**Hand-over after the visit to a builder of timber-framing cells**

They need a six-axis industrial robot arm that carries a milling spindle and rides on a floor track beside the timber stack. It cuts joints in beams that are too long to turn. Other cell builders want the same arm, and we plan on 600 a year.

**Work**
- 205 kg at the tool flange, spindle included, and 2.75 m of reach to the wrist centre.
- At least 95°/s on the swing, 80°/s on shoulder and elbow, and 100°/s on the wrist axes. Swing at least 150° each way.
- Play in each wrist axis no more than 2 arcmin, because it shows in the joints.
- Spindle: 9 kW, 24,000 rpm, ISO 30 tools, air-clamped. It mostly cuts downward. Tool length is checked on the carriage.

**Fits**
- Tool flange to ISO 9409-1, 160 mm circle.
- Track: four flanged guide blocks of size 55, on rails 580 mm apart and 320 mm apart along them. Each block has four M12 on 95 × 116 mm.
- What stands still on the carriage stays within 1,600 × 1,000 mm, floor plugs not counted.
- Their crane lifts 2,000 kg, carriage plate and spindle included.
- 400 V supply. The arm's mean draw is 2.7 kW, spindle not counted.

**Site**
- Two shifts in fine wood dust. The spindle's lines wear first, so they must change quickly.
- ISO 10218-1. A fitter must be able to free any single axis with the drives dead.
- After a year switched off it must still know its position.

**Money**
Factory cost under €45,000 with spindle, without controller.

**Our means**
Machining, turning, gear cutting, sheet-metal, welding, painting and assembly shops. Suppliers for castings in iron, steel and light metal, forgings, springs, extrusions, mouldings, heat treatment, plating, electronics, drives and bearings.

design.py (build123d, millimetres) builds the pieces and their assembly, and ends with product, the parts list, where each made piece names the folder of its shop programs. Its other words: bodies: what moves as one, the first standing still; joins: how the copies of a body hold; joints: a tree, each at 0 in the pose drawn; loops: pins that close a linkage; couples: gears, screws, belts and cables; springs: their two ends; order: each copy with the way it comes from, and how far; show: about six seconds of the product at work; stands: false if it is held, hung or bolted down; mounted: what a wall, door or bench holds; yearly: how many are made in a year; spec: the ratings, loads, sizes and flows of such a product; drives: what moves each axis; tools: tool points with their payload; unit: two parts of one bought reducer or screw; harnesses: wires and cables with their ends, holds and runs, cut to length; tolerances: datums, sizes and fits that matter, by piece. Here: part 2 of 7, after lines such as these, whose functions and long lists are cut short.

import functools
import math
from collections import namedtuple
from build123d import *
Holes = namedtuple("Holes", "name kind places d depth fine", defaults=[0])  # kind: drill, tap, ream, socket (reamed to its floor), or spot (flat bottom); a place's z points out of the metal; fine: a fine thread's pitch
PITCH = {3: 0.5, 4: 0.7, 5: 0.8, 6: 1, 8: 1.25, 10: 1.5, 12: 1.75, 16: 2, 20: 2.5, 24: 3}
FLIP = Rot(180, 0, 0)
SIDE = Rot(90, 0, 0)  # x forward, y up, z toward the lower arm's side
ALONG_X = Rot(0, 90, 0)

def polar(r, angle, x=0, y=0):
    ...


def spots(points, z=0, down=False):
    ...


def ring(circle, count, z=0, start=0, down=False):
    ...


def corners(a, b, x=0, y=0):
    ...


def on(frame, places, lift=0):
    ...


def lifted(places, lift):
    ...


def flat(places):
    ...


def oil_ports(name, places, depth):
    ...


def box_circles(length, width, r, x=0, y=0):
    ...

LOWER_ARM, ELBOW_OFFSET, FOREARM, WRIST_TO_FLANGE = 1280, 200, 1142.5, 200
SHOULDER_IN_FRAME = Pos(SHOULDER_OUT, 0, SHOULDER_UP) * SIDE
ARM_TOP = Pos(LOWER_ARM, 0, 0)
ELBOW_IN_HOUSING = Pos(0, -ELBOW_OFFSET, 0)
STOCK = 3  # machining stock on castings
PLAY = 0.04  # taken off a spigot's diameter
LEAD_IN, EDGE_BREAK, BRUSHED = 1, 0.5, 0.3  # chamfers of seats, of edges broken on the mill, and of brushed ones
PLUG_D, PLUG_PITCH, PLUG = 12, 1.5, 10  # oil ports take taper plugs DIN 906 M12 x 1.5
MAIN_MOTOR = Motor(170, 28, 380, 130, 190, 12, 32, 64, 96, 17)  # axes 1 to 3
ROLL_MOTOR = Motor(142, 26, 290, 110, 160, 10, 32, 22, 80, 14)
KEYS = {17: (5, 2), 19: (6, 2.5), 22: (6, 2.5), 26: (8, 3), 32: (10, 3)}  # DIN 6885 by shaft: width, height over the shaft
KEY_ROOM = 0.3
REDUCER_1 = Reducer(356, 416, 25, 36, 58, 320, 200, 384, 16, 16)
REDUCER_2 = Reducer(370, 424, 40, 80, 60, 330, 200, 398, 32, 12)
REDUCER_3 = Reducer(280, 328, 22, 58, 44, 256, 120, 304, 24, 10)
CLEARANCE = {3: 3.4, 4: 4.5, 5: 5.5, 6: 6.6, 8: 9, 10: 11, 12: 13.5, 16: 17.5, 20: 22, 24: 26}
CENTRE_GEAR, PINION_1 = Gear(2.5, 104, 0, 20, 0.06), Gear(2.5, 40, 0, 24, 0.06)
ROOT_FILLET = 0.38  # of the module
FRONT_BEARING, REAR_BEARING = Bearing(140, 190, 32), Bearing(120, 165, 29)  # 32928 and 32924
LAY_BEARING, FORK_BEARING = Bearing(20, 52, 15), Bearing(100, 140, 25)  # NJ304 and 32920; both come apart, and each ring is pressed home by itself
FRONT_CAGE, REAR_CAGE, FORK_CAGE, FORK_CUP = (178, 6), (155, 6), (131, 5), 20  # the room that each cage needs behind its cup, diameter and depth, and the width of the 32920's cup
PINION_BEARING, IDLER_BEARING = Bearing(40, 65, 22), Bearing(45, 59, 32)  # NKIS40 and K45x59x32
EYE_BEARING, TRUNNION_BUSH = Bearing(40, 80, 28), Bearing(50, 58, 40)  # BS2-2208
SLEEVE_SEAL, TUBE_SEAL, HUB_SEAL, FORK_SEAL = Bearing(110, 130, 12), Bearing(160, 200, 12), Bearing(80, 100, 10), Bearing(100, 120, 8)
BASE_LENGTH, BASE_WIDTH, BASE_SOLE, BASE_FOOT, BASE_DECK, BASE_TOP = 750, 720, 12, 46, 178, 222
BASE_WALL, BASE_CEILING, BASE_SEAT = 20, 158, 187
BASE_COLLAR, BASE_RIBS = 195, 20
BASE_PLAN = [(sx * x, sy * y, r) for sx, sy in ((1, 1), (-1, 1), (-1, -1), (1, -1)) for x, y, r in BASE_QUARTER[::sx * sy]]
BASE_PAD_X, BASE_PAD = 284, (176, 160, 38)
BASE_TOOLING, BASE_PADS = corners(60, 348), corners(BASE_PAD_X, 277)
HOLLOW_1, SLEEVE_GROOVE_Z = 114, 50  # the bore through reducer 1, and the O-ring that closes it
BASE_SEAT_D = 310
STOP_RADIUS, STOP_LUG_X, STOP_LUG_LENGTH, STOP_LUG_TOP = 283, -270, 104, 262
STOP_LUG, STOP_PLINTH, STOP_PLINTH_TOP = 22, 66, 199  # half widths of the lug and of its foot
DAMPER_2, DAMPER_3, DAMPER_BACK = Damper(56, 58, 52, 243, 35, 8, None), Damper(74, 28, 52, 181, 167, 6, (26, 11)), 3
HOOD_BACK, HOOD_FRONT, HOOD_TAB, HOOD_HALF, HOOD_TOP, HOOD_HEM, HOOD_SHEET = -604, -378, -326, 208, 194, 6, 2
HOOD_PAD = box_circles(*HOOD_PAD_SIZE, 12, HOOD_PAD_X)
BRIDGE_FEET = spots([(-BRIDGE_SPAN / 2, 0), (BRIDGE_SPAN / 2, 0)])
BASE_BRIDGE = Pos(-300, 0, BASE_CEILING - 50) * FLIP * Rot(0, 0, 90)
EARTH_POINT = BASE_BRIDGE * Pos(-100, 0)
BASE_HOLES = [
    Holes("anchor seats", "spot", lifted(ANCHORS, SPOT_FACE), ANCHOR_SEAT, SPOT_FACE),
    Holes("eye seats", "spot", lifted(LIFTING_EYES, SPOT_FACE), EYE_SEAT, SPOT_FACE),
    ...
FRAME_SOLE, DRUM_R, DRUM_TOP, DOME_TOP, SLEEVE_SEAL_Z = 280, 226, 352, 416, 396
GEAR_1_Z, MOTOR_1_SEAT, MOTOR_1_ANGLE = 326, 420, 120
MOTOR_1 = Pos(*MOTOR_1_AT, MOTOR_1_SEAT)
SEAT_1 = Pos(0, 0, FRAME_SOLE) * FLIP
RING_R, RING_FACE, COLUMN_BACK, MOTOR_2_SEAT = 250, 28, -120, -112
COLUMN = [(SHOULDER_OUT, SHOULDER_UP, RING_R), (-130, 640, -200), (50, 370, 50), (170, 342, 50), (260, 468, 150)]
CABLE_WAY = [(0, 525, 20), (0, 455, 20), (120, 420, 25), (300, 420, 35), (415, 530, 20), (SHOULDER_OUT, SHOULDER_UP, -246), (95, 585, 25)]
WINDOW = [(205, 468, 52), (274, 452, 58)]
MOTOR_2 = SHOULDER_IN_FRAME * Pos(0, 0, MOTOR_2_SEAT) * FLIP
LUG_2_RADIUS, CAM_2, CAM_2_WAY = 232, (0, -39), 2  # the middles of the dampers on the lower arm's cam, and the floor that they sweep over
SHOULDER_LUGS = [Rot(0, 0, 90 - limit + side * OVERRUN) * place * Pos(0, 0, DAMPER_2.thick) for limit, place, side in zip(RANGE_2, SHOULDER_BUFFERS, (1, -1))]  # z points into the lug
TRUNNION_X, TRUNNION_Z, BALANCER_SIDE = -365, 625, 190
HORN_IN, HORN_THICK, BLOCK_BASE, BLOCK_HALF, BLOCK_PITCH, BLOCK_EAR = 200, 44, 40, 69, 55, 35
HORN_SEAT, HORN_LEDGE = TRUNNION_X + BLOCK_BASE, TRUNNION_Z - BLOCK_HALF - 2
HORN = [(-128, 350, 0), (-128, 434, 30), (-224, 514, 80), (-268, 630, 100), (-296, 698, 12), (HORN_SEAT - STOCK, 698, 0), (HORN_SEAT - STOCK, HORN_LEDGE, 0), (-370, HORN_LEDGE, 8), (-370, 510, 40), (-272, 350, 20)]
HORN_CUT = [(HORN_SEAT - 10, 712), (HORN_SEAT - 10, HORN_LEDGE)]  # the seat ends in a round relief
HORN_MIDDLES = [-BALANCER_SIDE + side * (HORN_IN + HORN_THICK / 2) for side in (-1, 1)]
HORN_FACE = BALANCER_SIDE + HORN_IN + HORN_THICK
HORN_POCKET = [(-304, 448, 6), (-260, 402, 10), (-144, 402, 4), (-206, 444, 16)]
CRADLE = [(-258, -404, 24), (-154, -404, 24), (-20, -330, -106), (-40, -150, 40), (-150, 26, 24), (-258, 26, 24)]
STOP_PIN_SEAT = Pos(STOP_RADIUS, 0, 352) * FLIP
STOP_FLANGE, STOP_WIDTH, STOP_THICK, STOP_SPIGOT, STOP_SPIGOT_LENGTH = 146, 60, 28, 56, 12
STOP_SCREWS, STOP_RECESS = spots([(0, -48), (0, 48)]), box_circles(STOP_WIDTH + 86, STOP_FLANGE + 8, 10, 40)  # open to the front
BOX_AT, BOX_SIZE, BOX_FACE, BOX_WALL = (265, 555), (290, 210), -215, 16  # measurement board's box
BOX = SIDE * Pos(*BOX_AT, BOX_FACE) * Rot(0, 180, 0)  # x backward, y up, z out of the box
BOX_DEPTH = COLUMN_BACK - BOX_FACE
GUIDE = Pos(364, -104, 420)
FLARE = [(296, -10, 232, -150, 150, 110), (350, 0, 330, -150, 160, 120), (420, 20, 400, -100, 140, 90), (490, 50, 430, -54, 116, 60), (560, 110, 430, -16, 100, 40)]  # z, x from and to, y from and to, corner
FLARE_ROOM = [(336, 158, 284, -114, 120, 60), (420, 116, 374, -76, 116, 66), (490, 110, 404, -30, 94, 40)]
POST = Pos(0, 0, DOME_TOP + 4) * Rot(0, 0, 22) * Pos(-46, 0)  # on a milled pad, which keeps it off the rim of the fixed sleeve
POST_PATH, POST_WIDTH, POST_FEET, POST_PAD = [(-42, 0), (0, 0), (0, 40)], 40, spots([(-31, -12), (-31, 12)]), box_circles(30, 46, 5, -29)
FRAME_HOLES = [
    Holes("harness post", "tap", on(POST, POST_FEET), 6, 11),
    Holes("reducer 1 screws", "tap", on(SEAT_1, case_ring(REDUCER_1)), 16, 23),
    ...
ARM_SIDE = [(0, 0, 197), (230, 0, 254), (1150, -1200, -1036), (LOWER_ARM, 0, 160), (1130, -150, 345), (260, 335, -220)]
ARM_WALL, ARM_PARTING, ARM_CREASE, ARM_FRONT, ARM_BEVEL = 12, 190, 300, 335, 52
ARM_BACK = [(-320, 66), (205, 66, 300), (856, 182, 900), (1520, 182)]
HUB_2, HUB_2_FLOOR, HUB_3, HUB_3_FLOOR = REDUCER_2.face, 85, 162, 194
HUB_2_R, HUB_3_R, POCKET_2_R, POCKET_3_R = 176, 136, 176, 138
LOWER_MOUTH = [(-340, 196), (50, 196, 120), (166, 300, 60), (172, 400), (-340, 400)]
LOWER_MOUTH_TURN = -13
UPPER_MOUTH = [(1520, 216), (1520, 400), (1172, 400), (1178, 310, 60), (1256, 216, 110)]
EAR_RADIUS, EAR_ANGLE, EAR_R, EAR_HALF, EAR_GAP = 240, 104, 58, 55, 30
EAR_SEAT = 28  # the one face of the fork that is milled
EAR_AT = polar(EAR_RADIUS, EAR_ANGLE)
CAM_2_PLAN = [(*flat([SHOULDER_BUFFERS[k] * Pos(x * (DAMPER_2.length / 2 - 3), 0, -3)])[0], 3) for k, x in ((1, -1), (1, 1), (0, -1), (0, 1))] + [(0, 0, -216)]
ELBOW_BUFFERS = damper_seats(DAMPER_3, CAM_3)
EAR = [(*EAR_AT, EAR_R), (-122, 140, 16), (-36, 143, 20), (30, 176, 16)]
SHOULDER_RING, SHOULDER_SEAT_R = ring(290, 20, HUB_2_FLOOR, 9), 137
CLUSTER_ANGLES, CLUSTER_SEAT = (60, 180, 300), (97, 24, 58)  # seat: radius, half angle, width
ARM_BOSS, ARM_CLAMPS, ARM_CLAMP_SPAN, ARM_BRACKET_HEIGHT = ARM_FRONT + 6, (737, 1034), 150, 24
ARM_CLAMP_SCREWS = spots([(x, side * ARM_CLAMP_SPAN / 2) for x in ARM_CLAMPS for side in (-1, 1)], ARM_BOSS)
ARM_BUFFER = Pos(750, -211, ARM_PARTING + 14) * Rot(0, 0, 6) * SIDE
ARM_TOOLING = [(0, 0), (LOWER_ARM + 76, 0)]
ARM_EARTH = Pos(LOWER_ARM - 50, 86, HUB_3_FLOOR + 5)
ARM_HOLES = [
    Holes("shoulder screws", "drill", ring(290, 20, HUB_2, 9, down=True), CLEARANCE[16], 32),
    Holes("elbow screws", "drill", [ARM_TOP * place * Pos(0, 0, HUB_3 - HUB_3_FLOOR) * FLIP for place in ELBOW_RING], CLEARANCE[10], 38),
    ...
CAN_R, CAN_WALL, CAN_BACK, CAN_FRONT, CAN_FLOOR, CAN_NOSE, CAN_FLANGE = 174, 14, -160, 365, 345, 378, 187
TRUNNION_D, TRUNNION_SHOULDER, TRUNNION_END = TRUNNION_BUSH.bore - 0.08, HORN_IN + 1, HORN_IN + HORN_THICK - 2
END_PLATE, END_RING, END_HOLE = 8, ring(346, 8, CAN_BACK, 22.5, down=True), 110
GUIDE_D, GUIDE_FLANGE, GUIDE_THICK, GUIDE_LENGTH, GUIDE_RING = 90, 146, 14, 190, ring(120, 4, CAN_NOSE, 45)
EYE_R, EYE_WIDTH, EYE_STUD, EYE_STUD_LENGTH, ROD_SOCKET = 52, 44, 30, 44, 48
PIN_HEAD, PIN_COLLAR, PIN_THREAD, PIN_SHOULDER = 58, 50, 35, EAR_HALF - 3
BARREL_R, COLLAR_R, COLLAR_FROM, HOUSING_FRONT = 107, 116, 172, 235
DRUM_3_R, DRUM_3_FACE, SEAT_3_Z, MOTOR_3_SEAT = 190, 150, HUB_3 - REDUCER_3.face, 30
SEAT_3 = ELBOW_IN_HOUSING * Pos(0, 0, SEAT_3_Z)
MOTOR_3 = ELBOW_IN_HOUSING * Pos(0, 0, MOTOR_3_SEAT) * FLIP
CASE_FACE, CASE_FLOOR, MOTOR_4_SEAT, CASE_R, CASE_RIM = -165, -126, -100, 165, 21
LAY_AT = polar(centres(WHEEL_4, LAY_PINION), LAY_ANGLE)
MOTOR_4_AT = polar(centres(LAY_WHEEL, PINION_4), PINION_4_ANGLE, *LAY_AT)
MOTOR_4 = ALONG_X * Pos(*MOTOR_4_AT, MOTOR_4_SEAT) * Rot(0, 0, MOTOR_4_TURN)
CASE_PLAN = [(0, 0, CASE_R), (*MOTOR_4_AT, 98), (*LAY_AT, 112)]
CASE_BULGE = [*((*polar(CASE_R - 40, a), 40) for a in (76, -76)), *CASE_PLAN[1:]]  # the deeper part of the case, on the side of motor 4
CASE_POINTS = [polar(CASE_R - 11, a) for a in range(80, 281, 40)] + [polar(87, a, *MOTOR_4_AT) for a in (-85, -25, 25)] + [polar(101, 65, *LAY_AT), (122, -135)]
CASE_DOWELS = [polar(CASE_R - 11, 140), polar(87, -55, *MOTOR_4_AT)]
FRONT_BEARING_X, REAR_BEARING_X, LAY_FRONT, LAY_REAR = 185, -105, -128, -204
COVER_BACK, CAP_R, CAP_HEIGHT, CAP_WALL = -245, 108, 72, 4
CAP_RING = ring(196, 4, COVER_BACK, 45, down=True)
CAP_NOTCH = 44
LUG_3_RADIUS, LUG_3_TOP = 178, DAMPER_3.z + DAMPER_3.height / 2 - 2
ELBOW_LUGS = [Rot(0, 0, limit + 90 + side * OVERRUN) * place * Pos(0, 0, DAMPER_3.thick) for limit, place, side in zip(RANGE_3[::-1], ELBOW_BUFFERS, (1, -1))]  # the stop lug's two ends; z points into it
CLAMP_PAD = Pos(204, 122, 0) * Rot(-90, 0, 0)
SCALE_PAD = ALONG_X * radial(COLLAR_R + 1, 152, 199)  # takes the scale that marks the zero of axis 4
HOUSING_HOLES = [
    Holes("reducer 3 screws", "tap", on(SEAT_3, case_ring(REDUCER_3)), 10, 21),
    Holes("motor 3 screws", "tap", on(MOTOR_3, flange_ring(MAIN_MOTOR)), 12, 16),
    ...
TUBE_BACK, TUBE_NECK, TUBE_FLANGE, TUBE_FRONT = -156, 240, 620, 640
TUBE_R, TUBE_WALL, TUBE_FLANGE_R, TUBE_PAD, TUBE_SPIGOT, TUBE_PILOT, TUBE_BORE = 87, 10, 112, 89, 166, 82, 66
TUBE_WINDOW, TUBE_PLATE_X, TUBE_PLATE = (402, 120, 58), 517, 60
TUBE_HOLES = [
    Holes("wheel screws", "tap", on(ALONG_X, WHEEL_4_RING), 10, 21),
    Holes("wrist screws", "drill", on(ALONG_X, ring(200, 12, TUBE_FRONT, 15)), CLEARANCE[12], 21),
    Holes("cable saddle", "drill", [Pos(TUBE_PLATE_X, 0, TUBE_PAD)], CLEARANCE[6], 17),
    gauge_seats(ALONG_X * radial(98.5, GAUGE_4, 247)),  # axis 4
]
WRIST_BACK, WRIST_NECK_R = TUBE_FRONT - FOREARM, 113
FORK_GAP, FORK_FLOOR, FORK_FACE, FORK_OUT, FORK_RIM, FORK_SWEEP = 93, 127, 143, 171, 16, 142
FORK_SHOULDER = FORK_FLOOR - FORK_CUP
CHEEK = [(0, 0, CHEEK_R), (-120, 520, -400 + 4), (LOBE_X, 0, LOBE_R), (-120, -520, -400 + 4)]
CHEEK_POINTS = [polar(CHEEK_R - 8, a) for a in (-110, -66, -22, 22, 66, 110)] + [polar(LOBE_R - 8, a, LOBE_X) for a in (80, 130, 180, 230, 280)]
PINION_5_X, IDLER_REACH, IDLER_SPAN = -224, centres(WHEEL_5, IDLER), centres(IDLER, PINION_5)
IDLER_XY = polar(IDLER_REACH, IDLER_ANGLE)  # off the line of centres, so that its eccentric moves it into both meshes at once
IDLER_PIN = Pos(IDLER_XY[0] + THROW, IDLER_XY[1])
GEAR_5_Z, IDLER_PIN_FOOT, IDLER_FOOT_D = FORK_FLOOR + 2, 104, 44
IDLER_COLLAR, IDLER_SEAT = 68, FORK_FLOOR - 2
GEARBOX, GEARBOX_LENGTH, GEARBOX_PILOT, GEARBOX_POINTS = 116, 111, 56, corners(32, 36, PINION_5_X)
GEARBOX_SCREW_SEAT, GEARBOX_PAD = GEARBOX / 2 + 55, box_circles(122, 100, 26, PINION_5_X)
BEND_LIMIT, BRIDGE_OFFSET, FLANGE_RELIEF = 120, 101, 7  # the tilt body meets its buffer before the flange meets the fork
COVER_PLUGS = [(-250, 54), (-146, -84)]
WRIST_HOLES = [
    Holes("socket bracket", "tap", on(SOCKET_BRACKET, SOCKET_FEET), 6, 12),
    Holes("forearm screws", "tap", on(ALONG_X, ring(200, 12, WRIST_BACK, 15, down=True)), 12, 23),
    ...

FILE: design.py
# ================================================================ sketches and features
def outline(points):
    """A face through corners (x, y) or (x, y, radius)."""
    spans = []
    for before, here, after in zip(points[-1:] + points[:-1], points, points[1:] + points[:1]):
        corner, r = Vector(*here[:2]), here[2] if len(here) > 2 else 0
        u, v = (Vector(*before[:2]) - corner).normalized(), (Vector(*after[:2]) - corner).normalized()
        half = math.acos(max(-1, u.dot(v))) / 2
        spans.append([corner + u * r / math.tan(half), corner + (u + v).normalized() * (r / math.sin(half) - r), corner + v * r / math.tan(half)] if r else [corner])
    return joined(spans)


def belt_spans(circles, inset=0):
    """Start, middle and end of each arc of a belt laid anticlockwise round circles (x, y, r); a negative r curves inward."""
    wheels = [(x, y, r - inset) for x, y, r in circles]
    normals = [math.degrees(math.atan2(b[1] - a[1], b[0] - a[0]) - math.acos((a[2] - b[2]) / math.dist(a[:2], b[:2]))) for a, b in zip(wheels, wheels[1:] + wheels[:1])]
    spans = []
    for (x, y, r), start, end in zip(wheels, normals[-1:] + normals[:-1], normals):
        sweep = (end - start) % 360 if r > 0 else -((start - end) % 360)
        spans.append([Vector(*polar(r, start + sweep * k / 2, x, y)) for k in range(3)])
    return spans


def joined(spans):
    edges = []
    for span, following in zip(spans, spans[1:] + spans[:1]):
        if len(span) == 3:
            edges.append(Edge.make_three_point_arc(*span))
        if (following[0] - span[-1]).length > 1e-6:
            edges.append(Edge.make_line(span[-1], following[0]))
    return Face(Wire(edges))


def belt(circles, inset=0):
    return joined(belt_spans(circles, inset))


def prism(face, z0, z1, at=Pos(), mode=Mode.ADD):
    extrude(at * Pos(0, 0, z0) * face, z1 - z0, dir=Plane(at).z_dir, mode=mode)


def turned(profile, at=Pos(), mode=Mode.ADD):
    """Revolves corners (r, z) or (r, z, radius) about z."""
    revolve(at * SIDE * outline(profile), Axis(at.position, Plane(at).z_dir), mode=mode)


def disc(d, z0, z1, at=Pos(), mode=Mode.ADD):
    with Locations(at * Pos(0, 0, (z0 + z1) / 2)):
        Cylinder(d / 2, abs(z1 - z0), mode=mode)


def bore(d, z0, z1, at=Pos()):
    disc(d, z0, z1, at, Mode.SUBTRACT)


def seat(d, mouth, floor, at=Pos()):
    """A fitted bore with a lead-in at its mouth."""
    way, r = math.copysign(1, floor - mouth), d / 2
    turned([(0, mouth - way), (r + LEAD_IN + 1, mouth - way), (r, mouth + way * LEAD_IN), (r, floor), (0, floor)], at, Mode.SUBTRACT)


def cast_body(circles, levels, at=Pos()):
    """A drafted body on a belt outline: levels are (z, inset) or (z, inset, edge radius)."""
    with BuildPart() as body:
        loft([Pos(0, 0, level[0]) * belt(circles, level[1]) for level in levels], ruled=True)
        for z, _, r in (level for level in levels if len(level) > 2):
            fillet([e for e in body.edges() if all(abs((e @ t).Z - z) < 1e-4 for t in (0, 0.5, 1))], r)
    return at * body.part


def boss(d, z0, z1, at=Pos(), edge=2):
    """A cast boss with draft, d across at its top z1."""
    turned([(0, z0), (d / 2 + abs(z1 - z0) * 0.1, z0), (d / 2, z1, edge), (0, z1)], at)


def hole_profile(holes):
    r, depth = holes.d / 2, holes.depth
    if holes.kind == "spot":
        return [(0, STOCK), (r, STOCK), (r, -depth), (0, -depth)]
    core, deep = drilled(holes)
    step = [(r, -depth)] * (core < holes.d) + [(core / 2, -depth)] * (deep > depth)
    return [(0, STOCK), (r, STOCK), *step, (core / 2, -deep), (0, -deep - core * 0.3)]


def drilled(holes):
    """The drill's diameter, and the depth of that full diameter."""
    if holes.fine:
        return holes.d - holes.fine, holes.depth + 2 * holes.fine
    if holes.kind == "tap":
        return {8: 6.8, 12: 10.2}.get(holes.d, holes.d - PITCH[holes.d]), holes.depth + 2 * PITCH[holes.d]
    return (holes.d - 0.2, holes.depth + (holes.kind == "ream")) if holes.kind in ("ream", "socket") else (holes.d, holes.depth)


def drill(*patterns):
    bits = [(Solid.revolve(SIDE * outline(hole_profile(holes)), 360, Axis.Z), holes.places) for holes in patterns]
    add([place * bit for bit, places in bits for place in places], mode=Mode.SUBTRACT)


def tip_radius(gear):
    return gear.module * (gear.teeth / 2 + 1 + gear.shift)


def teeth(gear):
    """Involute teeth, the first on x."""
    m, z, pressure = gear.module, gear.teeth, math.radians(gear.pressure)
    base, tip = m * z / 2 * math.cos(pressure), tip_radius(gear)
    root = tip - 2.25 * m

    def half(r):
        roll = math.acos(min(base / r, 1))
        return math.degrees((math.pi / 2 + 2 * gear.shift * math.tan(pressure) - gear.thinned / m) / z + math.tan(pressure) - pressure - math.tan(roll) + roll)

    start, edges = max(base, root), []
    corner = min(ROOT_FILLET * m, (start - root) / 1.6) * (start > root + ROOT_FILLET * m)
    spread = math.degrees(min(ROOT_FILLET * m, 1.25 * corner) / root)
    radii = [start + (tip - start) * f for f in (0, 0.1, 0.3, 0.6, 1)]
    for k in range(z):
        middle = 360 * k / z
        for side in (-1, 1):
            edges.append(Edge.make_spline([Vector(*polar(r, middle + side * half(r))) for r in radii]))
            if root < base:
                edges.append(Edge.make_line(polar(root + 1.55 * corner, middle + side * half(base)), polar(base, middle + side * half(base))))
            if corner:
                edges.append(Edge.make_spline([Vector(*polar(root + up * corner, middle + side * (half(base) + out * spread))) for up, out in ((1.55, 0), (0.8, 0.16), (0.25, 0.45), (0, 1))]))
        edges.append(Edge.make_three_point_arc(*(polar(tip, middle + side * half(tip)) for side in (-1, 0, 1))))
        edges.append(Edge.make_three_point_arc(*(polar(root, middle + a) for a in (half(start) + spread, 180 / z, 360 / z - half(start) - spread))))
    return Face(Wire(edges))


def keyway(d, z0, z1):
    width, height = KEYS[d]
    prism(outline([(0, -width / 2), (d / 2 + height + KEY_ROOM, -width / 2), (d / 2 + height + KEY_ROOM, width / 2), (0, width / 2)]), z0, z1, mode=Mode.SUBTRACT)


def slot(length, width, x=0, y=0):
    return [(x - (length - width) / 2, y, width / 2), (x + (length - width) / 2, y, width / 2)]


def folded(path, thick, radius):
    """The section of a bent strip: path is one face, and the metal lies to its left."""
    points = [Vector(*p) for p in path]
    ways = [(b - a).normalized() for a, b in zip(points, points[1:])]
    near, far = [], []
    for p, u, v in zip(points, ways[:1] + ways, ways + ways[-1:]):
        q, turn = p + Vector(-(u + v).Y, (u + v).X) * thick / (1 + u.dot(v)), u.cross(v).Z
        near.append((p.X, p.Y, 0 if abs(turn) < 1e-9 else radius + thick * (turn > 0)))
        far.append((q.X, q.Y, 0 if abs(turn) < 1e-9 else radius + thick * (turn < 0)))
    return outline(near + far[::-1])


def notch_lines(plan, points):
    """From each screw straight out through the rim."""
    rim = belt(plan, -10).outer_wire()
    return [(p, tuple(rim.closest_points(p)[0])[:2]) for p in points]


def notches(cover, plan, points, width, z0, z1):
    for line in notch_lines(plan, points):
        prism(belt([(*end, width / 2) for end in line]), z0, z1, mode=Mode.SUBTRACT)
    cut = [face for face in cover.faces() if any(all(math.dist((v.X, v.Y), p) < width for v in face.vertices()) for p in points)]
    edges = [edge for face in cut for edge in face.edges()]
    chamfer([edge for edge in edges if edges.count(edge) == 1], BRUSHED)  # where the notches meet the skin


def damper_face(damper, more=0):
    """A damper's outline, or that of the cam behind it, which is higher by more."""
    x, y = damper.length / 2, damper.height / 2
    if not damper.flank:
        return belt(box_circles(damper.length, damper.height, 3))
    along, up = damper.flank
    return outline([(x - along, -y), (x, up - y), (x, y + more), (-x, y + more), (-x, up - y), (along - x, -y)])


def motor_seat(motor):
    return box_circles(motor.square + 4, motor.square + 4, 27)


# ================================================================ castings: skin, room inside, then the machined piece
@functools.cache
def base_skin():
    with BuildPart() as skin:
        add(cast_body(box_circles(BASE_LENGTH, BASE_WIDTH, 40), [(BASE_SOLE, 0), (BASE_FOOT, 2, 6)]))
        add(cast_body(BASE_PLAN, [(BASE_SOLE + 1, 0), (BASE_DECK, 13, 14)]))
        for x, y in BASE_PADS:
            add(cast_body(box_circles(*BASE_PAD, x, y), [(-STOCK, 3), (BASE_SOLE, 0)]))
        with BuildPart():
            turned([(0, 160), (324, 160), (312, BASE_DECK + 2), (BASE_COLLAR + 3, 188, 10), (BASE_COLLAR, BASE_TOP + STOCK), (0, BASE_TOP + STOCK)])
            with PolarLocations(0, BASE_RIBS, 180 / BASE_RIBS):
                add(cast_body(slot(136, 30, 252), [(164, -1), (194, 3, 4)]))
            add(cast_body(BASE_PLAN, [(162, 13), (BASE_TOP + 8, 24)]), mode=Mode.INTERSECT)
        add(cast_body(box_circles(STOP_LUG_LENGTH, 2 * STOP_LUG, 10, STOP_LUG_X), [(172, 0), (STOP_LUG_TOP, 0, 5)]))
        add(cast_body(box_circles(STOP_LUG_LENGTH + 36, 2 * STOP_PLINTH, 16, STOP_LUG_X + 20), [(170, 0), (STOP_PLINTH_TOP, 2, 5)]))
        add(cast_body(HOOD_PAD, [(160, -2), (HOOD_TOP + STOCK, 0)]))
    return skin.part


@functools.cache
def base_room():
    with BuildPart() as room:
        add(cast_body(BASE_PLAN, [(-30, BASE_WALL - 6), (BASE_CEILING, BASE_WALL + 6, 4)]))
        turned([(0, 150), (172, 150), (164, BASE_SEAT - STOCK, 6), (HOLLOW_1 / 2 - STOCK, BASE_SEAT - STOCK), (HOLLOW_1 / 2 - STOCK - 2, 260), (0, 260)])
        prism(belt(box_circles(172, 300, 20, -56)), -420, -300, ALONG_X)  # cable tunnel
        for place in [*on(BASE_BRIDGE, BRIDGE_FEET), EARTH_POINT]:
            turned([(0, 0), (12, 0), (16, -60), (0, -60)], place, Mode.SUBTRACT)
    return room.part


def make_base():
    with BuildPart() as base:
        add(base_skin())
        add(base_room(), mode=Mode.SUBTRACT)
        split(bisect_by=Plane.XY, keep=Keep.TOP)
        bore(2 * BASE_COLLAR + 10, BASE_TOP, BASE_TOP + 10)
        seat(REDUCER_1.pilot, BASE_TOP, BASE_TOP - 6)
        bore(BASE_SEAT_D, BASE_SEAT - 10, BASE_SEAT)
        seat(HOLLOW_1, BASE_SEAT, BASE_TOP)
        prism(belt(HOOD_PAD, -1), HOOD_TOP, HOOD_TOP + 10, mode=Mode.SUBTRACT)
        drill(*BASE_HOLES)
    return base.part


def flare(sections):
    loft([Pos(0, 0, z) * belt(box_circles(x1 - x0, y1 - y0, r, (x0 + x1) / 2, (y0 + y1) / 2)) for z, x0, x1, y0, y1, r in sections])


@functools.cache
def frame_skin():
    with BuildPart() as skin:
        turned([(0, FRAME_SOLE - STOCK), (DRUM_R - 4, FRAME_SOLE - STOCK), (DRUM_R, DRUM_TOP, 16), (132, 368, 20), (100, DOME_TOP, 18), (0, DOME_TOP)], Rot(0, 0, MOTOR_1_ANGLE))
        add(cast_body(COLUMN, [(COLUMN_BACK, 4, 26), (RING_FACE, 0, 8)], SIDE))
        flare(FLARE)
        add(cast_body(box_circles(42, 62, 10, 0, 38), [(-80, -4), (0, 0, 2)], GUIDE * SIDE))
        add(cast_body(CRADLE, [(342, 0, 10), (398, 2, 10)]))
        add(cast_body(motor_seat(MAIN_MOTOR), [(-120, -6, 20), (STOCK, 1)], MOTOR_1))
        add(cast_body(POST_PAD, [(-14, -1), (STOCK, 0)], POST))
        for y in HORN_MIDDLES:
            with BuildPart() as horn:
                prism(outline(HORN), -y - HORN_THICK / 2, -y + HORN_THICK / 2, SIDE)
                fillet([e for e in horn.edges().filter_by(Plane.XZ) if e.center().X > HORN_SEAT + 30 or e.center().Z < 500], 7)
        for angle in (-150, -110, -70):
            prism(outline([(90, 350), (176, 350), (160, 368), (108, 410, 10), (90, 410)]), -9, 9, Rot(0, 0, angle) * SIDE)
        for place, side in zip(on(SHOULDER_IN_FRAME, SHOULDER_LUGS), (1, -1)):
            face, tail = box_circles(DAMPER_2.length + 4, DAMPER_2.height + 30, 4, 0, -16), box_circles(20, 52, 4, side * 30, -34)
            loft([place * Pos(0, 0, z) * belt(section) for z, section in ((0, face), (12, face), (90, tail))], ruled=True)
        add(cast_body(box_circles(*BOX_SIZE, 36), [(-BOX_DEPTH - 30, 0), (STOCK, 0)], BOX))
        turned([(128, 0), (128, 16, 4), (140, 16, 4), (144, 0)], MOTOR_2 * Rot(0, 0, 90))
    return skin.part


@functools.cache
def frame_room():
    with BuildPart() as room:
        gear_top, bore_r = GEAR_1_Z + CENTRE_GEAR.width + 5, REDUCER_1.case / 2 - STOCK
        turned([(0, 240), (bore_r, 240), (bore_r, 320), (139, 320), (139, gear_top, 4), (100, gear_top, 6), (82, SLEEVE_SEAL_Z, 8), (58, SLEEVE_SEAL_Z), (58, 430), (0, 430)])
        disc(MAIN_MOTOR.spigot - 2 * STOCK, GEAR_1_Z - 9 - MOTOR_1_SEAT, 20, MOTOR_1)
        r = REDUCER_2.case / 2 - STOCK
        turned([(0, 70), (REDUCER_2.flange / 2 - 1, 70), (REDUCER_2.flange / 2 - 1, STOCK), (r, STOCK), (r, -38), (226, -42, 10), (226, -90, 14), (116, -90), (110, -84), (62, -84), (62, -150), (0, -150)], SHOULDER_IN_FRAME)
        back, front = (flat(on(place, spots([(side * 36, 0), (-side * 60, 0)]))) for place, side in zip(SHOULDER_LUGS, (1, -1)))
        prism(outline([(0, 0), *front, (340, 0), (300, 300), (-300, 300), *back[::-1]]), CAM_2_WAY, 70, SHOULDER_IN_FRAME)  # from lug to lug
        add(cast_body(CABLE_WAY, [(COLUMN_BACK + 22, 0, 10), (RING_FACE - 20, 0, 10)], SIDE))
        flare(FLARE_ROOM)
        add(cast_body(box_circles(200, 340, 10, 46), [(-38, 0, 10), (30, -4)], STOP_PIN_SEAT), mode=Mode.SUBTRACT)  # the stop pin's pad, from wall to wall
        add(cast_body(STOP_RECESS, [(STOCK, -1), (60, -3)], STOP_PIN_SEAT))
        add(cast_body(WINDOW, [(-20, 2), (RING_FACE + 120, -3)], SIDE))
        prism(outline(HORN_POCKET), HORN_FACE - 12, HORN_FACE + 5, SIDE)
        add(cast_body(box_circles(*BOX_SIZE, 36), [(-BOX_DEPTH, BOX_WALL, 4), (20, BOX_WALL)], BOX))
    return room.part


def make_frame():
    with BuildPart() as frame:
        add(frame_skin())
        add(frame_room(), mode=Mode.SUBTRACT)
        bore(2 * DRUM_R + 4, 0, 10, SEAT_1)
        prism(belt(STOP_RECESS), 0, 10, STOP_PIN_SEAT, Mode.SUBTRACT)
        bore(STOP_SPIGOT, 0, -STOP_SPIGOT_LENGTH - 1, STOP_PIN_SEAT)
        prism(belt(POST_PAD, -2), 0, 10, POST, Mode.SUBTRACT)
        prism(belt(box_circles(*BOX_SIZE, 36), -2), 0, 10, BOX, Mode.SUBTRACT)
        seat(REDUCER_1.case, 0, -REDUCER_1.back - 2, SEAT_1)
        seat(SLEEVE_SEAL.outside, SLEEVE_SEAL_Z, SLEEVE_SEAL_Z + SLEEVE_SEAL.width)
        for motor in (MOTOR_1, MOTOR_2):
            prism(belt(motor_seat(MAIN_MOTOR)), 0, 12, motor, Mode.SUBTRACT)
            seat(MAIN_MOTOR.spigot, 0, -10, motor)
        bore(REDUCER_2.flange + 4, 0, 70, SHOULDER_IN_FRAME)
        seat(REDUCER_2.case, 0, -45, SHOULDER_IN_FRAME)
        prism(belt([(*end, 10) for end in HORN_CUT]), COLUMN_BACK, HORN_FACE, SIDE, Mode.SUBTRACT)
        drill(*FRAME_HOLES)
    return frame.part


def arm_back(lift):
    """All that lies behind the arm's cranked back."""
    prism(outline([(x, z + lift, *r) for x, z, *r in ARM_BACK] + [(ARM_BACK[-1][0], 0), (ARM_BACK[0][0], 0)]), -400, 400, SIDE, Mode.SUBTRACT)


@functools.cache
def lower_arm_skin():
    with BuildPart() as skin:
        add(cast_body(ARM_SIDE, [(40, 5), (ARM_PARTING, 0), (ARM_CREASE, 4, 30), (ARM_FRONT, ARM_BEVEL, 30)]))
        add(cast_body([(0, -14, 36), (0, 0, 36)], [(-18, -1), (0, 0, 1)], ARM_BUFFER))
        arm_back(0)
        boss(2 * HUB_2_R, 80, HUB_2 - STOCK, edge=0)
        boss(2 * HUB_3_R, HUB_3_FLOOR - 6, HUB_3 - STOCK, ARM_TOP, 0)
        turned([(0, 50), (97, 50), (96, HUB_2 + 4), (84, HUB_2 + 12), (0, HUB_2 + 12)], mode=Mode.SUBTRACT)
        turned([(0, 150), (14, 150), (11, HUB_3 + 6), (0, HUB_3 + 6)], Pos(*ARM_TOOLING[1]), Mode.SUBTRACT)
        prism(belt(CAM_2_PLAN), DAMPER_2.z - DAMPER_2.height / 2, 92)  # stop cam of axis 2
        loft([ARM_TOP * place * damper_face(DAMPER_3, 6) for place in (ELBOW_BUFFERS[0], ELBOW_BUFFERS[1] * Rot(0, 180, 0))], ruled=True)  # and of axis 3, bevelled to pass the gear case
        for place in ARM_CLAMP_SCREWS:
            boss(30, -10, 0, place)
        for side in (-1, 1):
            add(cast_body(slot(104, 32, 1056, side * 46), [(ARM_FRONT - 4, 0), (ARM_BOSS, 1.5)]))
    return skin.part


@functools.cache
def lower_arm_room():
    with BuildPart() as room:
        add(cast_body(ARM_SIDE, [(40, ARM_WALL + 12), (ARM_PARTING + 40, ARM_WALL + 1), (ARM_CREASE - 6, ARM_WALL + 4, 20), (ARM_FRONT - ARM_WALL, ARM_BEVEL + 4, 20)]))
        arm_back(ARM_WALL + 2)
        bore(2 * POCKET_2_R + 60, 40, HUB_2_FLOOR + STOCK)
        prism(outline(LOWER_MOUTH), -400, 400, Rot(0, 0, LOWER_MOUTH_TURN) * SIDE)
        prism(outline(UPPER_MOUTH), -400, 400, SIDE)
        disc(2 * POCKET_3_R, 250, 400, ARM_TOP)
        turned([(0, -14), (20, -14), (17, 8, 2), (0, 8)], Pos(*ARM_TOOLING[1], HUB_3_FLOOR), Mode.SUBTRACT)
        turned([(0, -10), (10, -10), (9, STOCK), (0, STOCK)], ARM_EARTH, Mode.SUBTRACT)
    return room.part


@functools.cache
def lower_arm_casting():
    with BuildPart() as casting:
        add(lower_arm_skin())
        add(lower_arm_room(), mode=Mode.SUBTRACT)
        with BuildPart():
            add(cast_body(EAR, [(BALANCER_SIDE - EAR_HALF, 2, 6), (BALANCER_SIDE + 1, 0), (BALANCER_SIDE + EAR_HALF, 2, 6)]))
            bore(2 * POCKET_2_R - 20, 100, 300)
        prism(outline([(-EYE_R - 4, -30, 30), (-EYE_R - 4, 30, 30), (-40, 150), (90, 150), (90, -150), (-34, -150)]), -EAR_GAP, EAR_GAP, Pos(*EAR_AT, BALANCER_SIDE) * Rot(0, 0, EAR_ANGLE), Mode.SUBTRACT)
        boss(PIN_COLLAR + 2, -EAR_GAP - 2, STOCK - EAR_SEAT, Pos(*EAR_AT, BALANCER_SIDE), 0)
    return casting.part


def cluster_seat(turn, inset=0):
    r, half, width = CLUSTER_SEAT
    with BuildSketch() as kidney:
        SlotArc(Edge.make_three_point_arc(*(polar(r, turn + a, LOWER_ARM) for a in (-half, 0, half))), width - 2 * inset)
    return kidney.face()


def make_lower_arm():
    with BuildPart() as arm:
        add(lower_arm_casting())
        bore(2 * HUB_2_R + 10, HUB_2 - 10, HUB_2)
        seat(REDUCER_2.pilot, HUB_2, HUB_2 + 6)
        bore(2 * HUB_3_R + 4, HUB_3 - 20, HUB_3, ARM_TOP)
        seat(REDUCER_3.pilot, HUB_3, HUB_3 + 6, ARM_TOP)
        turned(corners(25, 5, SHOULDER_SEAT_R, HUB_2_FLOOR + 5), mode=Mode.SUBTRACT)
        for turn in CLUSTER_ANGLES:
            prism(cluster_seat(turn), HUB_3_FLOOR, HUB_3_FLOOR + 10, mode=Mode.SUBTRACT)
        ear = Pos(*EAR_AT, BALANCER_SIDE)
        for side in (-1, 1):
            bore(PIN_HEAD + 8, side * PIN_SHOULDER, side * (EAR_HALF + 5), ear)
        seat(PIN_HEAD, PIN_SHOULDER, 0, ear)
        bore(PIN_HEAD - 2, -EAR_SEAT, 0, ear)
        bore(EYE_BEARING.bore, -EAR_HALF, 0, ear)
        drill(*ARM_HOLES)
    return arm.part


@functools.cache
def balancer_skin():
    with BuildPart() as skin:
        turned([(0, CAN_BACK - STOCK - 4), (CAN_FLANGE, CAN_BACK - STOCK + 1), (CAN_FLANGE, -122, 8), (CAN_R, -112, 8), (CAN_R, CAN_FRONT - 3, 20), (82, CAN_FRONT, 5), (77, CAN_NOSE + STOCK), (0, CAN_NOSE + STOCK)], ALONG_X * Rot(0, 0, -90))
        for side in (Pos(), FLIP):
            r = TRUNNION_BUSH.bore / 2 + STOCK
            turned([(0, 150), (62, 150), (36, TRUNNION_SHOULDER + STOCK), (r + 1, TRUNNION_SHOULDER + STOCK), (r, TRUNNION_END), (0, TRUNNION_END)], side)
        add(cast_body([(80, 160, 10), (134, 160, 10), (107, 180, 20)], [(-10, 1, 3), (0, 0), (10, 1, 3)]))  # lifting lug
    return skin.part


@functools.cache
def balancer_room():
    with BuildPart() as room:
        r = CAN_R - CAN_WALL
        turned([(0, CAN_BACK - 126), (r, CAN_BACK - 120), (r, CAN_FLOOR, 10), (GUIDE_D / 2 - STOCK, CAN_FLOOR), (GUIDE_D / 2 - STOCK, CAN_NOSE + 70), (0, CAN_NOSE + 72)], ALONG_X * Rot(0, 0, -90))
    return room.part


CAN_TOOLING_Z, CAN_TOOLING_X = [(0, 0), (107, 186)], [(-86, 0), (86, 0)]
CAN_HOLES = [
    Holes("end plate screws", "tap", on(ALONG_X, END_RING), 10, 20),
    Holes("guide tube screws", "tap", on(ALONG_X, GUIDE_RING), 8, 18),
    Holes("trunnion centres", "drill", spots(CAN_TOOLING_Z[:1], TRUNNION_END) + spots(CAN_TOOLING_Z[:1], -TRUNNION_END, True), 10, 88),
    oil_ports("breathers", lifted([Pos(), FLIP], TRUNNION_END), PLUG + 4),
    Holes("lifting lug", "drill", spots(CAN_TOOLING_Z[1:], 10), 10, 22),
    Holes("vent holes", "drill", on(ALONG_X, spots(CAN_TOOLING_X, CAN_FRONT + 2)), 7, 26),  # for the fixture; the spring seat covers them, and the can breathes through filters in its trunnions
]


def make_balancer_housing():
    with BuildPart() as housing:
        add(balancer_skin())
        add(balancer_room(), mode=Mode.SUBTRACT)
        bore(2 * CAN_FLANGE + 10, CAN_BACK - 10, CAN_BACK, ALONG_X)
        bore(170, CAN_NOSE, CAN_NOSE + 10, ALONG_X)
        seat(GUIDE_D, CAN_NOSE, CAN_FLOOR - 1, ALONG_X)
        r = TRUNNION_D / 2
        for side in (Pos(), FLIP):
            turned([(r, TRUNNION_SHOULDER), (50, TRUNNION_SHOULDER), (50, TRUNNION_END + 1), (r - 2, TRUNNION_END + 1), (r, TRUNNION_END - 1)], side, Mode.SUBTRACT)
        drill(*CAN_HOLES)
    return housing.part


@functools.cache
def housing_skin():
    with BuildPart() as skin:
        back = CASE_FACE - STOCK
        turned([(0, back), (CASE_R, back), (CASE_R - 1, -134, 14), (BARREL_R, -124, 16), (BARREL_R, COLLAR_FROM - 8, 10), (COLLAR_R, COLLAR_FROM, 8), (COLLAR_R - 1, HOUSING_FRONT + STOCK, 8), (0, HOUSING_FRONT + STOCK)], ALONG_X)
        add(cast_body(CASE_BULGE, [(back + 1, 1), (MOTOR_4_SEAT - 4, 3, 10)], ALONG_X))
        add(cast_body(CASE_PLAN, [(back, -1), (CASE_FACE + 18, 0, 4)], ALONG_X))
        add(cast_body(motor_seat(ROLL_MOTOR), [(-14, -2), (STOCK, 1)], MOTOR_4))
        turned([(0, MOTOR_3_SEAT - STOCK), (150, MOTOR_3_SEAT - STOCK, 20), (166, 84, 8), (DRUM_3_R + 1, 86, 6), (DRUM_3_R, DRUM_3_FACE, 5), (0, DRUM_3_FACE)], ELBOW_IN_HOUSING * Rot(0, 0, -90))
        add(cast_body([(60, -40, 20), (120, -200, 30), (206, -92, 20), (200, -40, 20)], [(28, 0, 8), (62, 0, 8)]))  # web under the collar
        with BuildPart():  # stop lug
            turned([(160, 90), (208, 90, 6), (220, 130, 20), (219, LUG_3_TOP, 3), (160, LUG_3_TOP)], ELBOW_IN_HOUSING * Rot(0, 0, 180))
            for place in on(ELBOW_IN_HOUSING, ELBOW_LUGS):
                split(bisect_by=Plane(place), keep=Keep.TOP)
        boss(40, 90, 126, Pos(-62, 0, 0) * Rot(-90, 0, 0), 4)
        boss(26, 90, 114, Pos(32, 0, 0) * Rot(-90, 0, 0), 4)
        add(cast_body(box_circles(62, 50, 6), [(-24, -1), (0, 0, 2)], CLAMP_PAD))
        add(cast_body(box_circles(46, 24, 5), [(-8, -2), (0, 0, 1)], SCALE_PAD))
    return skin.part


@functools.cache
def housing_room():
    with BuildPart() as room:
        rear, front = REAR_BEARING.outside / 2, FRONT_BEARING.outside / 2
        turned([(0, -150), (90, -150), (90, CASE_FLOOR), (rear - STOCK, CASE_FLOOR), (rear - STOCK, -79), (75, -79), (75, 70), (87, 110), (87, FRONT_BEARING_X + STOCK), (front - STOCK, FRONT_BEARING_X + STOCK), (front - STOCK, 290), (0, 290)], ALONG_X)
        add(cast_body(CASE_PLAN, [(-220, CASE_RIM), (-149, CASE_RIM, 4)], ALONG_X))
        add(cast_body([(0, 0, 92), (*MOTOR_4_AT, 56), (*LAY_AT, 89)], [(-160, 0), (CASE_FLOOR, 0, 3)], ALONG_X))
        add(cast_body(CASE_BULGE, [(-160, CASE_RIM + 5), (CASE_FLOOR, CASE_RIM + 6, 6)], ALONG_X))  # cored out to an even floor
        disc(ROLL_MOTOR.spigot - 2 * STOCK, -40, 20, MOTOR_4)
        r = REDUCER_3.case / 2 - STOCK
        turned([(0, 70), (REDUCER_3.flange / 2 - 1, 70), (REDUCER_3.flange / 2 - 1, STOCK), (r, STOCK), (r, -64, 3), (110, -64), (107, -61), (62, -61), (62, -120), (0, -120)], SEAT_3)
    return room.part

def make_arm_housing():
    with BuildPart() as housing:
        add(housing_skin())
        add(housing_room(), mode=Mode.SUBTRACT)
        prism(belt(CASE_PLAN, -3), CASE_FACE - 40, CASE_FACE, ALONG_X, Mode.SUBTRACT)
        bore(2 * COLLAR_R + 20, HOUSING_FRONT, HOUSING_FRONT + 10, ALONG_X)
        seat(REAR_BEARING.seat, CASE_FLOOR, REAR_BEARING_X + REAR_BEARING.width, ALONG_X)
        seat(TUBE_SEAL.outside, HOUSING_FRONT, HOUSING_FRONT - TUBE_SEAL.width, ALONG_X)
        seat(FRONT_BEARING.seat, HOUSING_FRONT - TUBE_SEAL.width, FRONT_BEARING_X, ALONG_X)
        bore(REAR_CAGE[0], REAR_BEARING_X, REAR_BEARING_X + REAR_BEARING.width + REAR_CAGE[1], ALONG_X)
        bore(FRONT_CAGE[0], FRONT_BEARING_X - FRONT_CAGE[1], HOUSING_FRONT, ALONG_X)
        seat(LAY_BEARING.seat, CASE_FLOOR, LAY_FRONT + LAY_BEARING.width, ALONG_X * Pos(*LAY_AT))
        bore(40, CASE_FLOOR, LAY_FRONT + LAY_BEARING.width + 1, ALONG_X * Pos(*LAY_AT))
        bore(REDUCER_3.flange + 4, 0, 70, SEAT_3)
        seat(REDUCER_3.case, 0, -REDUCER_3.back - 2, SEAT_3)
        for motor, place in ((MAIN_MOTOR, MOTOR_3), (ROLL_MOTOR, MOTOR_4)):
            prism(belt(motor_seat(motor)), 0, 10, place, Mode.SUBTRACT)
            seat(motor.spigot, 0, -10, place)
        drill(*HOUSING_HOLES)
    return housing.part


GEAR_COVER_SEAT, GEAR_COVER_NOTCH = CASE_FACE - 17, 16
GEAR_COVER_HOLES = [
    Holes("screws", "drill", spots(CASE_POINTS, CASE_FACE), CLEARANCE[8], 19),
    Holes("dowels", "ream", spots(CASE_DOWELS, CASE_FACE), 8, 10),
    Holes("cap screws", "tap", CAP_RING, 6, 14),
]


@functools.cache
def gear_cover_skin():
    with BuildPart() as skin:
        add(cast_body(CASE_PLAN, [(CASE_FACE + STOCK, -1), (-198, 1, 36), (COVER_BACK, 46, 22)]))
        boss(2 * CAP_R + 2, COVER_BACK + 10, COVER_BACK - STOCK, edge=0)
    return skin.part


@functools.cache
def gear_cover_casting():
    with BuildPart() as casting:
        add(gear_cover_skin())
        with BuildPart(mode=Mode.SUBTRACT):
            add(cast_body(CASE_PLAN, [(CASE_FACE + 10, CASE_RIM - 1), (-205, CASE_RIM + 1, 8), (COVER_BACK + 18, 48, 8)]))
            turned([(0, COVER_BACK), (40, COVER_BACK), (36, LAY_REAR, 2), (0, LAY_REAR)], Pos(*LAY_AT), Mode.SUBTRACT)
            for place in spots(flat(CAP_RING)):  # bosses keep the cap's screws out of the oil
                turned([(0, COVER_BACK), (13, COVER_BACK), (10, COVER_BACK + 24, 2), (0, COVER_BACK + 24)], place, Mode.SUBTRACT)
        turned([(0, -200), (44, -200), (42, COVER_BACK - 10), (0, COVER_BACK - 10)], mode=Mode.SUBTRACT)
    return casting.part


def make_gear_cover():  # seats metal to metal on anaerobic flange sealant
    with BuildPart() as cover:
        add(gear_cover_casting())
        split(bisect_by=Plane.XY.offset(CASE_FACE), keep=Keep.BOTTOM)
        chamfer(cover.faces().sort_by(Axis.Z)[-1].outer_wire().edges(), EDGE_BREAK)
        bore(2 * CAP_R + 10, COVER_BACK - 10, COVER_BACK)
        seat(HUB_SEAL.outside, COVER_BACK, COVER_BACK + HUB_SEAL.width + 2)
        seat(LAY_BEARING.seat, LAY_REAR, LAY_REAR - LAY_BEARING.width - 0.3, Pos(*LAY_AT))
        bore(40, LAY_REAR, LAY_REAR - LAY_BEARING.width - 1.3, Pos(*LAY_AT))
        notches(cover, CASE_PLAN, CASE_POINTS, GEAR_COVER_NOTCH, COVER_BACK, GEAR_COVER_SEAT)
        drill(*GEAR_COVER_HOLES)
    return cover.part


CAP_SEAT = 10
CAP_HOLES = [Holes("screws", "drill", ring(196, 4, 0, 45, down=True), CLEARANCE[6], CAP_SEAT + 1)]


@functools.cache
def rear_cap_skin():
    with BuildPart() as skin:
        turned([(0, -STOCK), (CAP_R, -STOCK), (CAP_R - 3, CAP_HEIGHT - 2, 12), (70, CAP_HEIGHT, 200), (0, CAP_HEIGHT)])
        with PolarLocations(0, 4, 45):
            add(cast_body(slot(50, 16, 115), [(CAP_SEAT, 0), (CAP_HEIGHT + 5, -3)]), mode=Mode.SUBTRACT)  # flutes for the screws
    return skin.part


@functools.cache
def rear_cap_casting():
    with BuildPart() as casting:
        add(rear_cap_skin())
        with BuildPart(mode=Mode.SUBTRACT):
            turned([(0, -10), (CAP_R - CAP_WALL, -10), (CAP_R - CAP_WALL - 3, CAP_HEIGHT - CAP_WALL - 2, 8), (70, CAP_HEIGHT - CAP_WALL, 200), (0, CAP_HEIGHT - CAP_WALL)])
            for place in CAP_HOLES[0].places:
                turned([(0, 12), (11, 12), (15, -CAP_HEIGHT), (0, -CAP_HEIGHT)], place, Mode.SUBTRACT)
        prism(outline([(-CAP_NOTCH / 2 - 2, -10), (CAP_NOTCH / 2 + 2, -10), (CAP_NOTCH / 2, 58, 16), (-CAP_NOTCH / 2, 58, 16)]), -CAP_R - 5, -CAP_R + 25, SIDE, Mode.SUBTRACT)
    return casting.part


def make_rear_cap():
    with BuildPart() as cap:
        add(rear_cap_casting())
        split(bisect_by=Plane.XY, keep=Keep.TOP)
        drill(*CAP_HOLES)
    return cap.part


LOCKNUT_X = REAR_BEARING_X - 20
TUBE_TURNED = [(TUBE_PILOT / 2 - 1, TUBE_BACK - 4), ((TUBE_PILOT - PLAY) / 2, TUBE_BACK - 3), ((TUBE_PILOT - PLAY) / 2, TUBE_BACK), (58, TUBE_BACK), (58, LOCKNUT_X - 4), (REAR_BEARING.bore / 2, LOCKNUT_X - 2),
               (REAR_BEARING.bore / 2, REAR_BEARING_X + 2), (REAR_BEARING.journal / 2, REAR_BEARING_X + 4), (REAR_BEARING.journal / 2, -60), (68, 160), (68, FRONT_BEARING_X - 6),
               (FRONT_BEARING.journal / 2, FRONT_BEARING_X - 2), (FRONT_BEARING.journal / 2, FRONT_BEARING_X + FRONT_BEARING.width),
               (TUBE_SEAL.bore / 2 - 2, FRONT_BEARING_X + FRONT_BEARING.width), (TUBE_SEAL.bore / 2, FRONT_BEARING_X + FRONT_BEARING.width + 4), (TUBE_SEAL.bore / 2, TUBE_NECK - 2), (104, TUBE_NECK - 2)]
TUBE_NOSE = [(TUBE_SPIGOT / 2 - 1, TUBE_FRONT + 6), ((TUBE_SPIGOT - PLAY) / 2, TUBE_FRONT + 5), ((TUBE_SPIGOT - PLAY) / 2, TUBE_FRONT), (TUBE_FLANGE_R - 1, TUBE_FRONT), (TUBE_FLANGE_R, TUBE_FRONT - 1), (TUBE_FLANGE_R, TUBE_FLANGE), (90, TUBE_FLANGE)]


@functools.cache
def forearm_skin():
    with BuildPart() as skin:
        turned([(0, TUBE_BACK - 10), (62, TUBE_BACK - 6), (63, -60), (73, 180), (73, 210), (83, 214), (83, TUBE_NECK - 5), (99, TUBE_NECK - 4), (98, 256, 20), (TUBE_R + 2, 310, 200), (TUBE_R - 1, TUBE_FLANGE - 6, 3),
                (TUBE_FLANGE_R + 2, TUBE_FLANGE - 2), (TUBE_FLANGE_R + 2, TUBE_FRONT + 2), (86, TUBE_FRONT + 6), (85, TUBE_FRONT + 8), (0, TUBE_FRONT + 20)], ALONG_X * Rot(0, 0, 90))
        for side in (Pos(), FLIP):
            add(cast_body(box_circles(290, 72, 14, 415), [(60, -6), (TUBE_PAD, 0, 3)], side))
    return skin.part


@functools.cache
def forearm_room():
    with BuildPart() as room:
        r = TUBE_R - TUBE_WALL
        turned([(0, TUBE_BACK - 72), (TUBE_BORE / 2, TUBE_BACK - 70), (TUBE_BORE / 2, -118, 20), (45, -90, 20), (54, 215, 30), (r, 290, 60), (r, TUBE_FRONT + 80), (0, TUBE_FRONT + 83)], ALONG_X * Rot(0, 0, 90))
        add(cast_body(slot(*TUBE_WINDOW[1:], TUBE_WINDOW[0]), [(40, -1), (130, 1)]))
    return room.part


def make_forearm():
    with BuildPart() as tube:
        add(forearm_skin())
        add(forearm_room(), mode=Mode.SUBTRACT)
        turned([(0, TUBE_BACK - 4), *TUBE_TURNED, (104, TUBE_BACK - 20), (0, TUBE_BACK - 20)], ALONG_X, Mode.SUBTRACT)
        turned([(0, TUBE_FRONT + 6), *TUBE_NOSE, (90, TUBE_FLANGE - 6), (120, TUBE_FLANGE - 6), (120, TUBE_FRONT + 20), (0, TUBE_FRONT + 20)], ALONG_X, Mode.SUBTRACT)
        drill(*TUBE_HOLES)
    return tube.part


def fork_gap(grow=0):
    """What the tilt body sweeps between the cheeks."""
    offset = BRIDGE_OFFSET + grow
    outer = [(300, offset)] if grow else [(152, offset), (182, offset + FLANGE_RELIEF), (300, offset + FLANGE_RELIEF)]
    throat, *edge = flat(on(Rot(0, 0, BEND_LIMIT), spots([(2 * (FORK_SWEEP + grow) - math.sqrt(3) * offset, offset), *outer])))
    half = [(*throat, 40), *edge, (200, edge[-1][1])]
    return outline(half + [(x, -y, *r) for x, y, *r in half[::-1]])


@functools.cache
def wrist_skin():
    with BuildPart() as skin:
        add(cast_body(CHEEK, [(-FORK_FACE - STOCK, 0), (0, -3), (FORK_FACE + STOCK, 0)]))
        rows = [(WRIST_BACK - STOCK, 226, 226, 112), (-470, 227, 227, 112), (-400, 240, 232, 104), (-330, 264, 238, 88), (-235, 278, 242, 70)]  # x, width, height, corner
        loft([ALONG_X * Pos(0, 0, x) * belt(box_circles(width, height, r)) for x, width, height, r in rows])
        for side in (Pos(), FLIP):
            add(cast_body(slot(170, 84, -365), [(90, -10), (134, 4, 12)], side))  # cable bulge
    return skin.part


@functools.cache
def wrist_room():
    with BuildPart() as room:
        add(cast_body(box_circles(186, 200, 80), [(-468, 14), (-420, 0), (-150, 0)], ALONG_X))
        prism(fork_gap(16), -120, 120, mode=Mode.SUBTRACT)
        add(cast_body(box_circles(GEARBOX - 20, 91, 16, PINION_5_X), [(GEARBOX / 2 - STOCK, 0), (110, -3)]), mode=Mode.SUBTRACT)
        disc(TUBE_SPIGOT - 2 * STOCK, WRIST_BACK - 60, -440, ALONG_X)
        prism(belt(box_circles(128, 110, 30, PINION_5_X)), -FORK_FACE, -40)  # window to the cable cheek
        prism(fork_gap(), -FORK_GAP, FORK_GAP)
        add(cast_body(slot(70, 40, IDLER_XY[0] - 15, IDLER_XY[1]), [(GEARBOX / 2 + 3, 0, 4), (110, -3)]), mode=Mode.SUBTRACT)  # boss for the idler's screw
        disc(FORK_SEAL.outside - 2 * STOCK, -FORK_FACE, FORK_FACE)
        disc(GEARBOX_PILOT - 2 * STOCK, 40, FORK_FACE, Pos(PINION_5_X, 0))
        for side in (Pos(), FLIP):
            add(cast_body(CHEEK, [(FORK_FLOOR, FORK_RIM, 2), (FORK_FACE + 30, FORK_RIM - 1)], side))
    return room.part


def make_wrist_housing():
    with BuildPart() as housing:
        add(wrist_skin())
        add(wrist_room(), mode=Mode.SUBTRACT)
        bore(250, WRIST_BACK - 10, WRIST_BACK, ALONG_X)
        seat(TUBE_SPIGOT, WRIST_BACK, WRIST_BACK + 8, ALONG_X)
        for side in (Pos(), FLIP):
            prism(belt(CHEEK, -5), FORK_FACE, FORK_FACE + 10, side, Mode.SUBTRACT)
            seat(FORK_BEARING.seat, FORK_FLOOR, FORK_SHOULDER, side)
            bore(FORK_CAGE[0], FORK_SHOULDER - FORK_CAGE[1], FORK_SHOULDER, side)
            seat(FORK_SEAL.outside, FORK_SHOULDER - FORK_CAGE[1], FORK_GAP - 1, side)
        bore(IDLER_COLLAR + 4, IDLER_SEAT, FORK_FLOOR + 1, IDLER_PIN)
        seat(IDLER_FOOT_D, IDLER_SEAT, IDLER_PIN_FOOT - 1, IDLER_PIN)
        seat(PINION_BEARING.seat, FORK_FLOOR, FORK_FLOOR - PINION_BEARING.width, Pos(PINION_5_X, 0))
        bore(GEARBOX_PILOT, 40, FORK_FLOOR, Pos(PINION_5_X, 0))
        prism(belt(GEARBOX_PAD), GEARBOX / 2 - 10, GEARBOX / 2, mode=Mode.SUBTRACT)
        drill(*WRIST_HOLES)
    return housing.part


CHEEK_SEAT, CHEEK_NOTCH = FORK_FACE + 14, 12
WRIST_COVER_HOLES = [
    Holes("screws", "drill", spots(CHEEK_POINTS, FORK_FACE, True), CLEARANCE[6], 16),
    Holes("plug seats", "spot", spots(COVER_PLUGS, FORK_OUT), 30, 1),
    oil_ports("oil plugs", spots(COVER_PLUGS, FORK_OUT - 1), PLUG + 6),
]


@functools.cache
def wrist_cover_skin():
    with BuildPart() as skin:
        add(cast_body(CHEEK, [(FORK_FACE - STOCK, 0), (FORK_OUT, 2, 12)]))
        turned([(0, FORK_OUT - 2), (80, FORK_OUT - 2), (74, FORK_OUT + 4, 4), (0, FORK_OUT + 4)])
    return skin.part
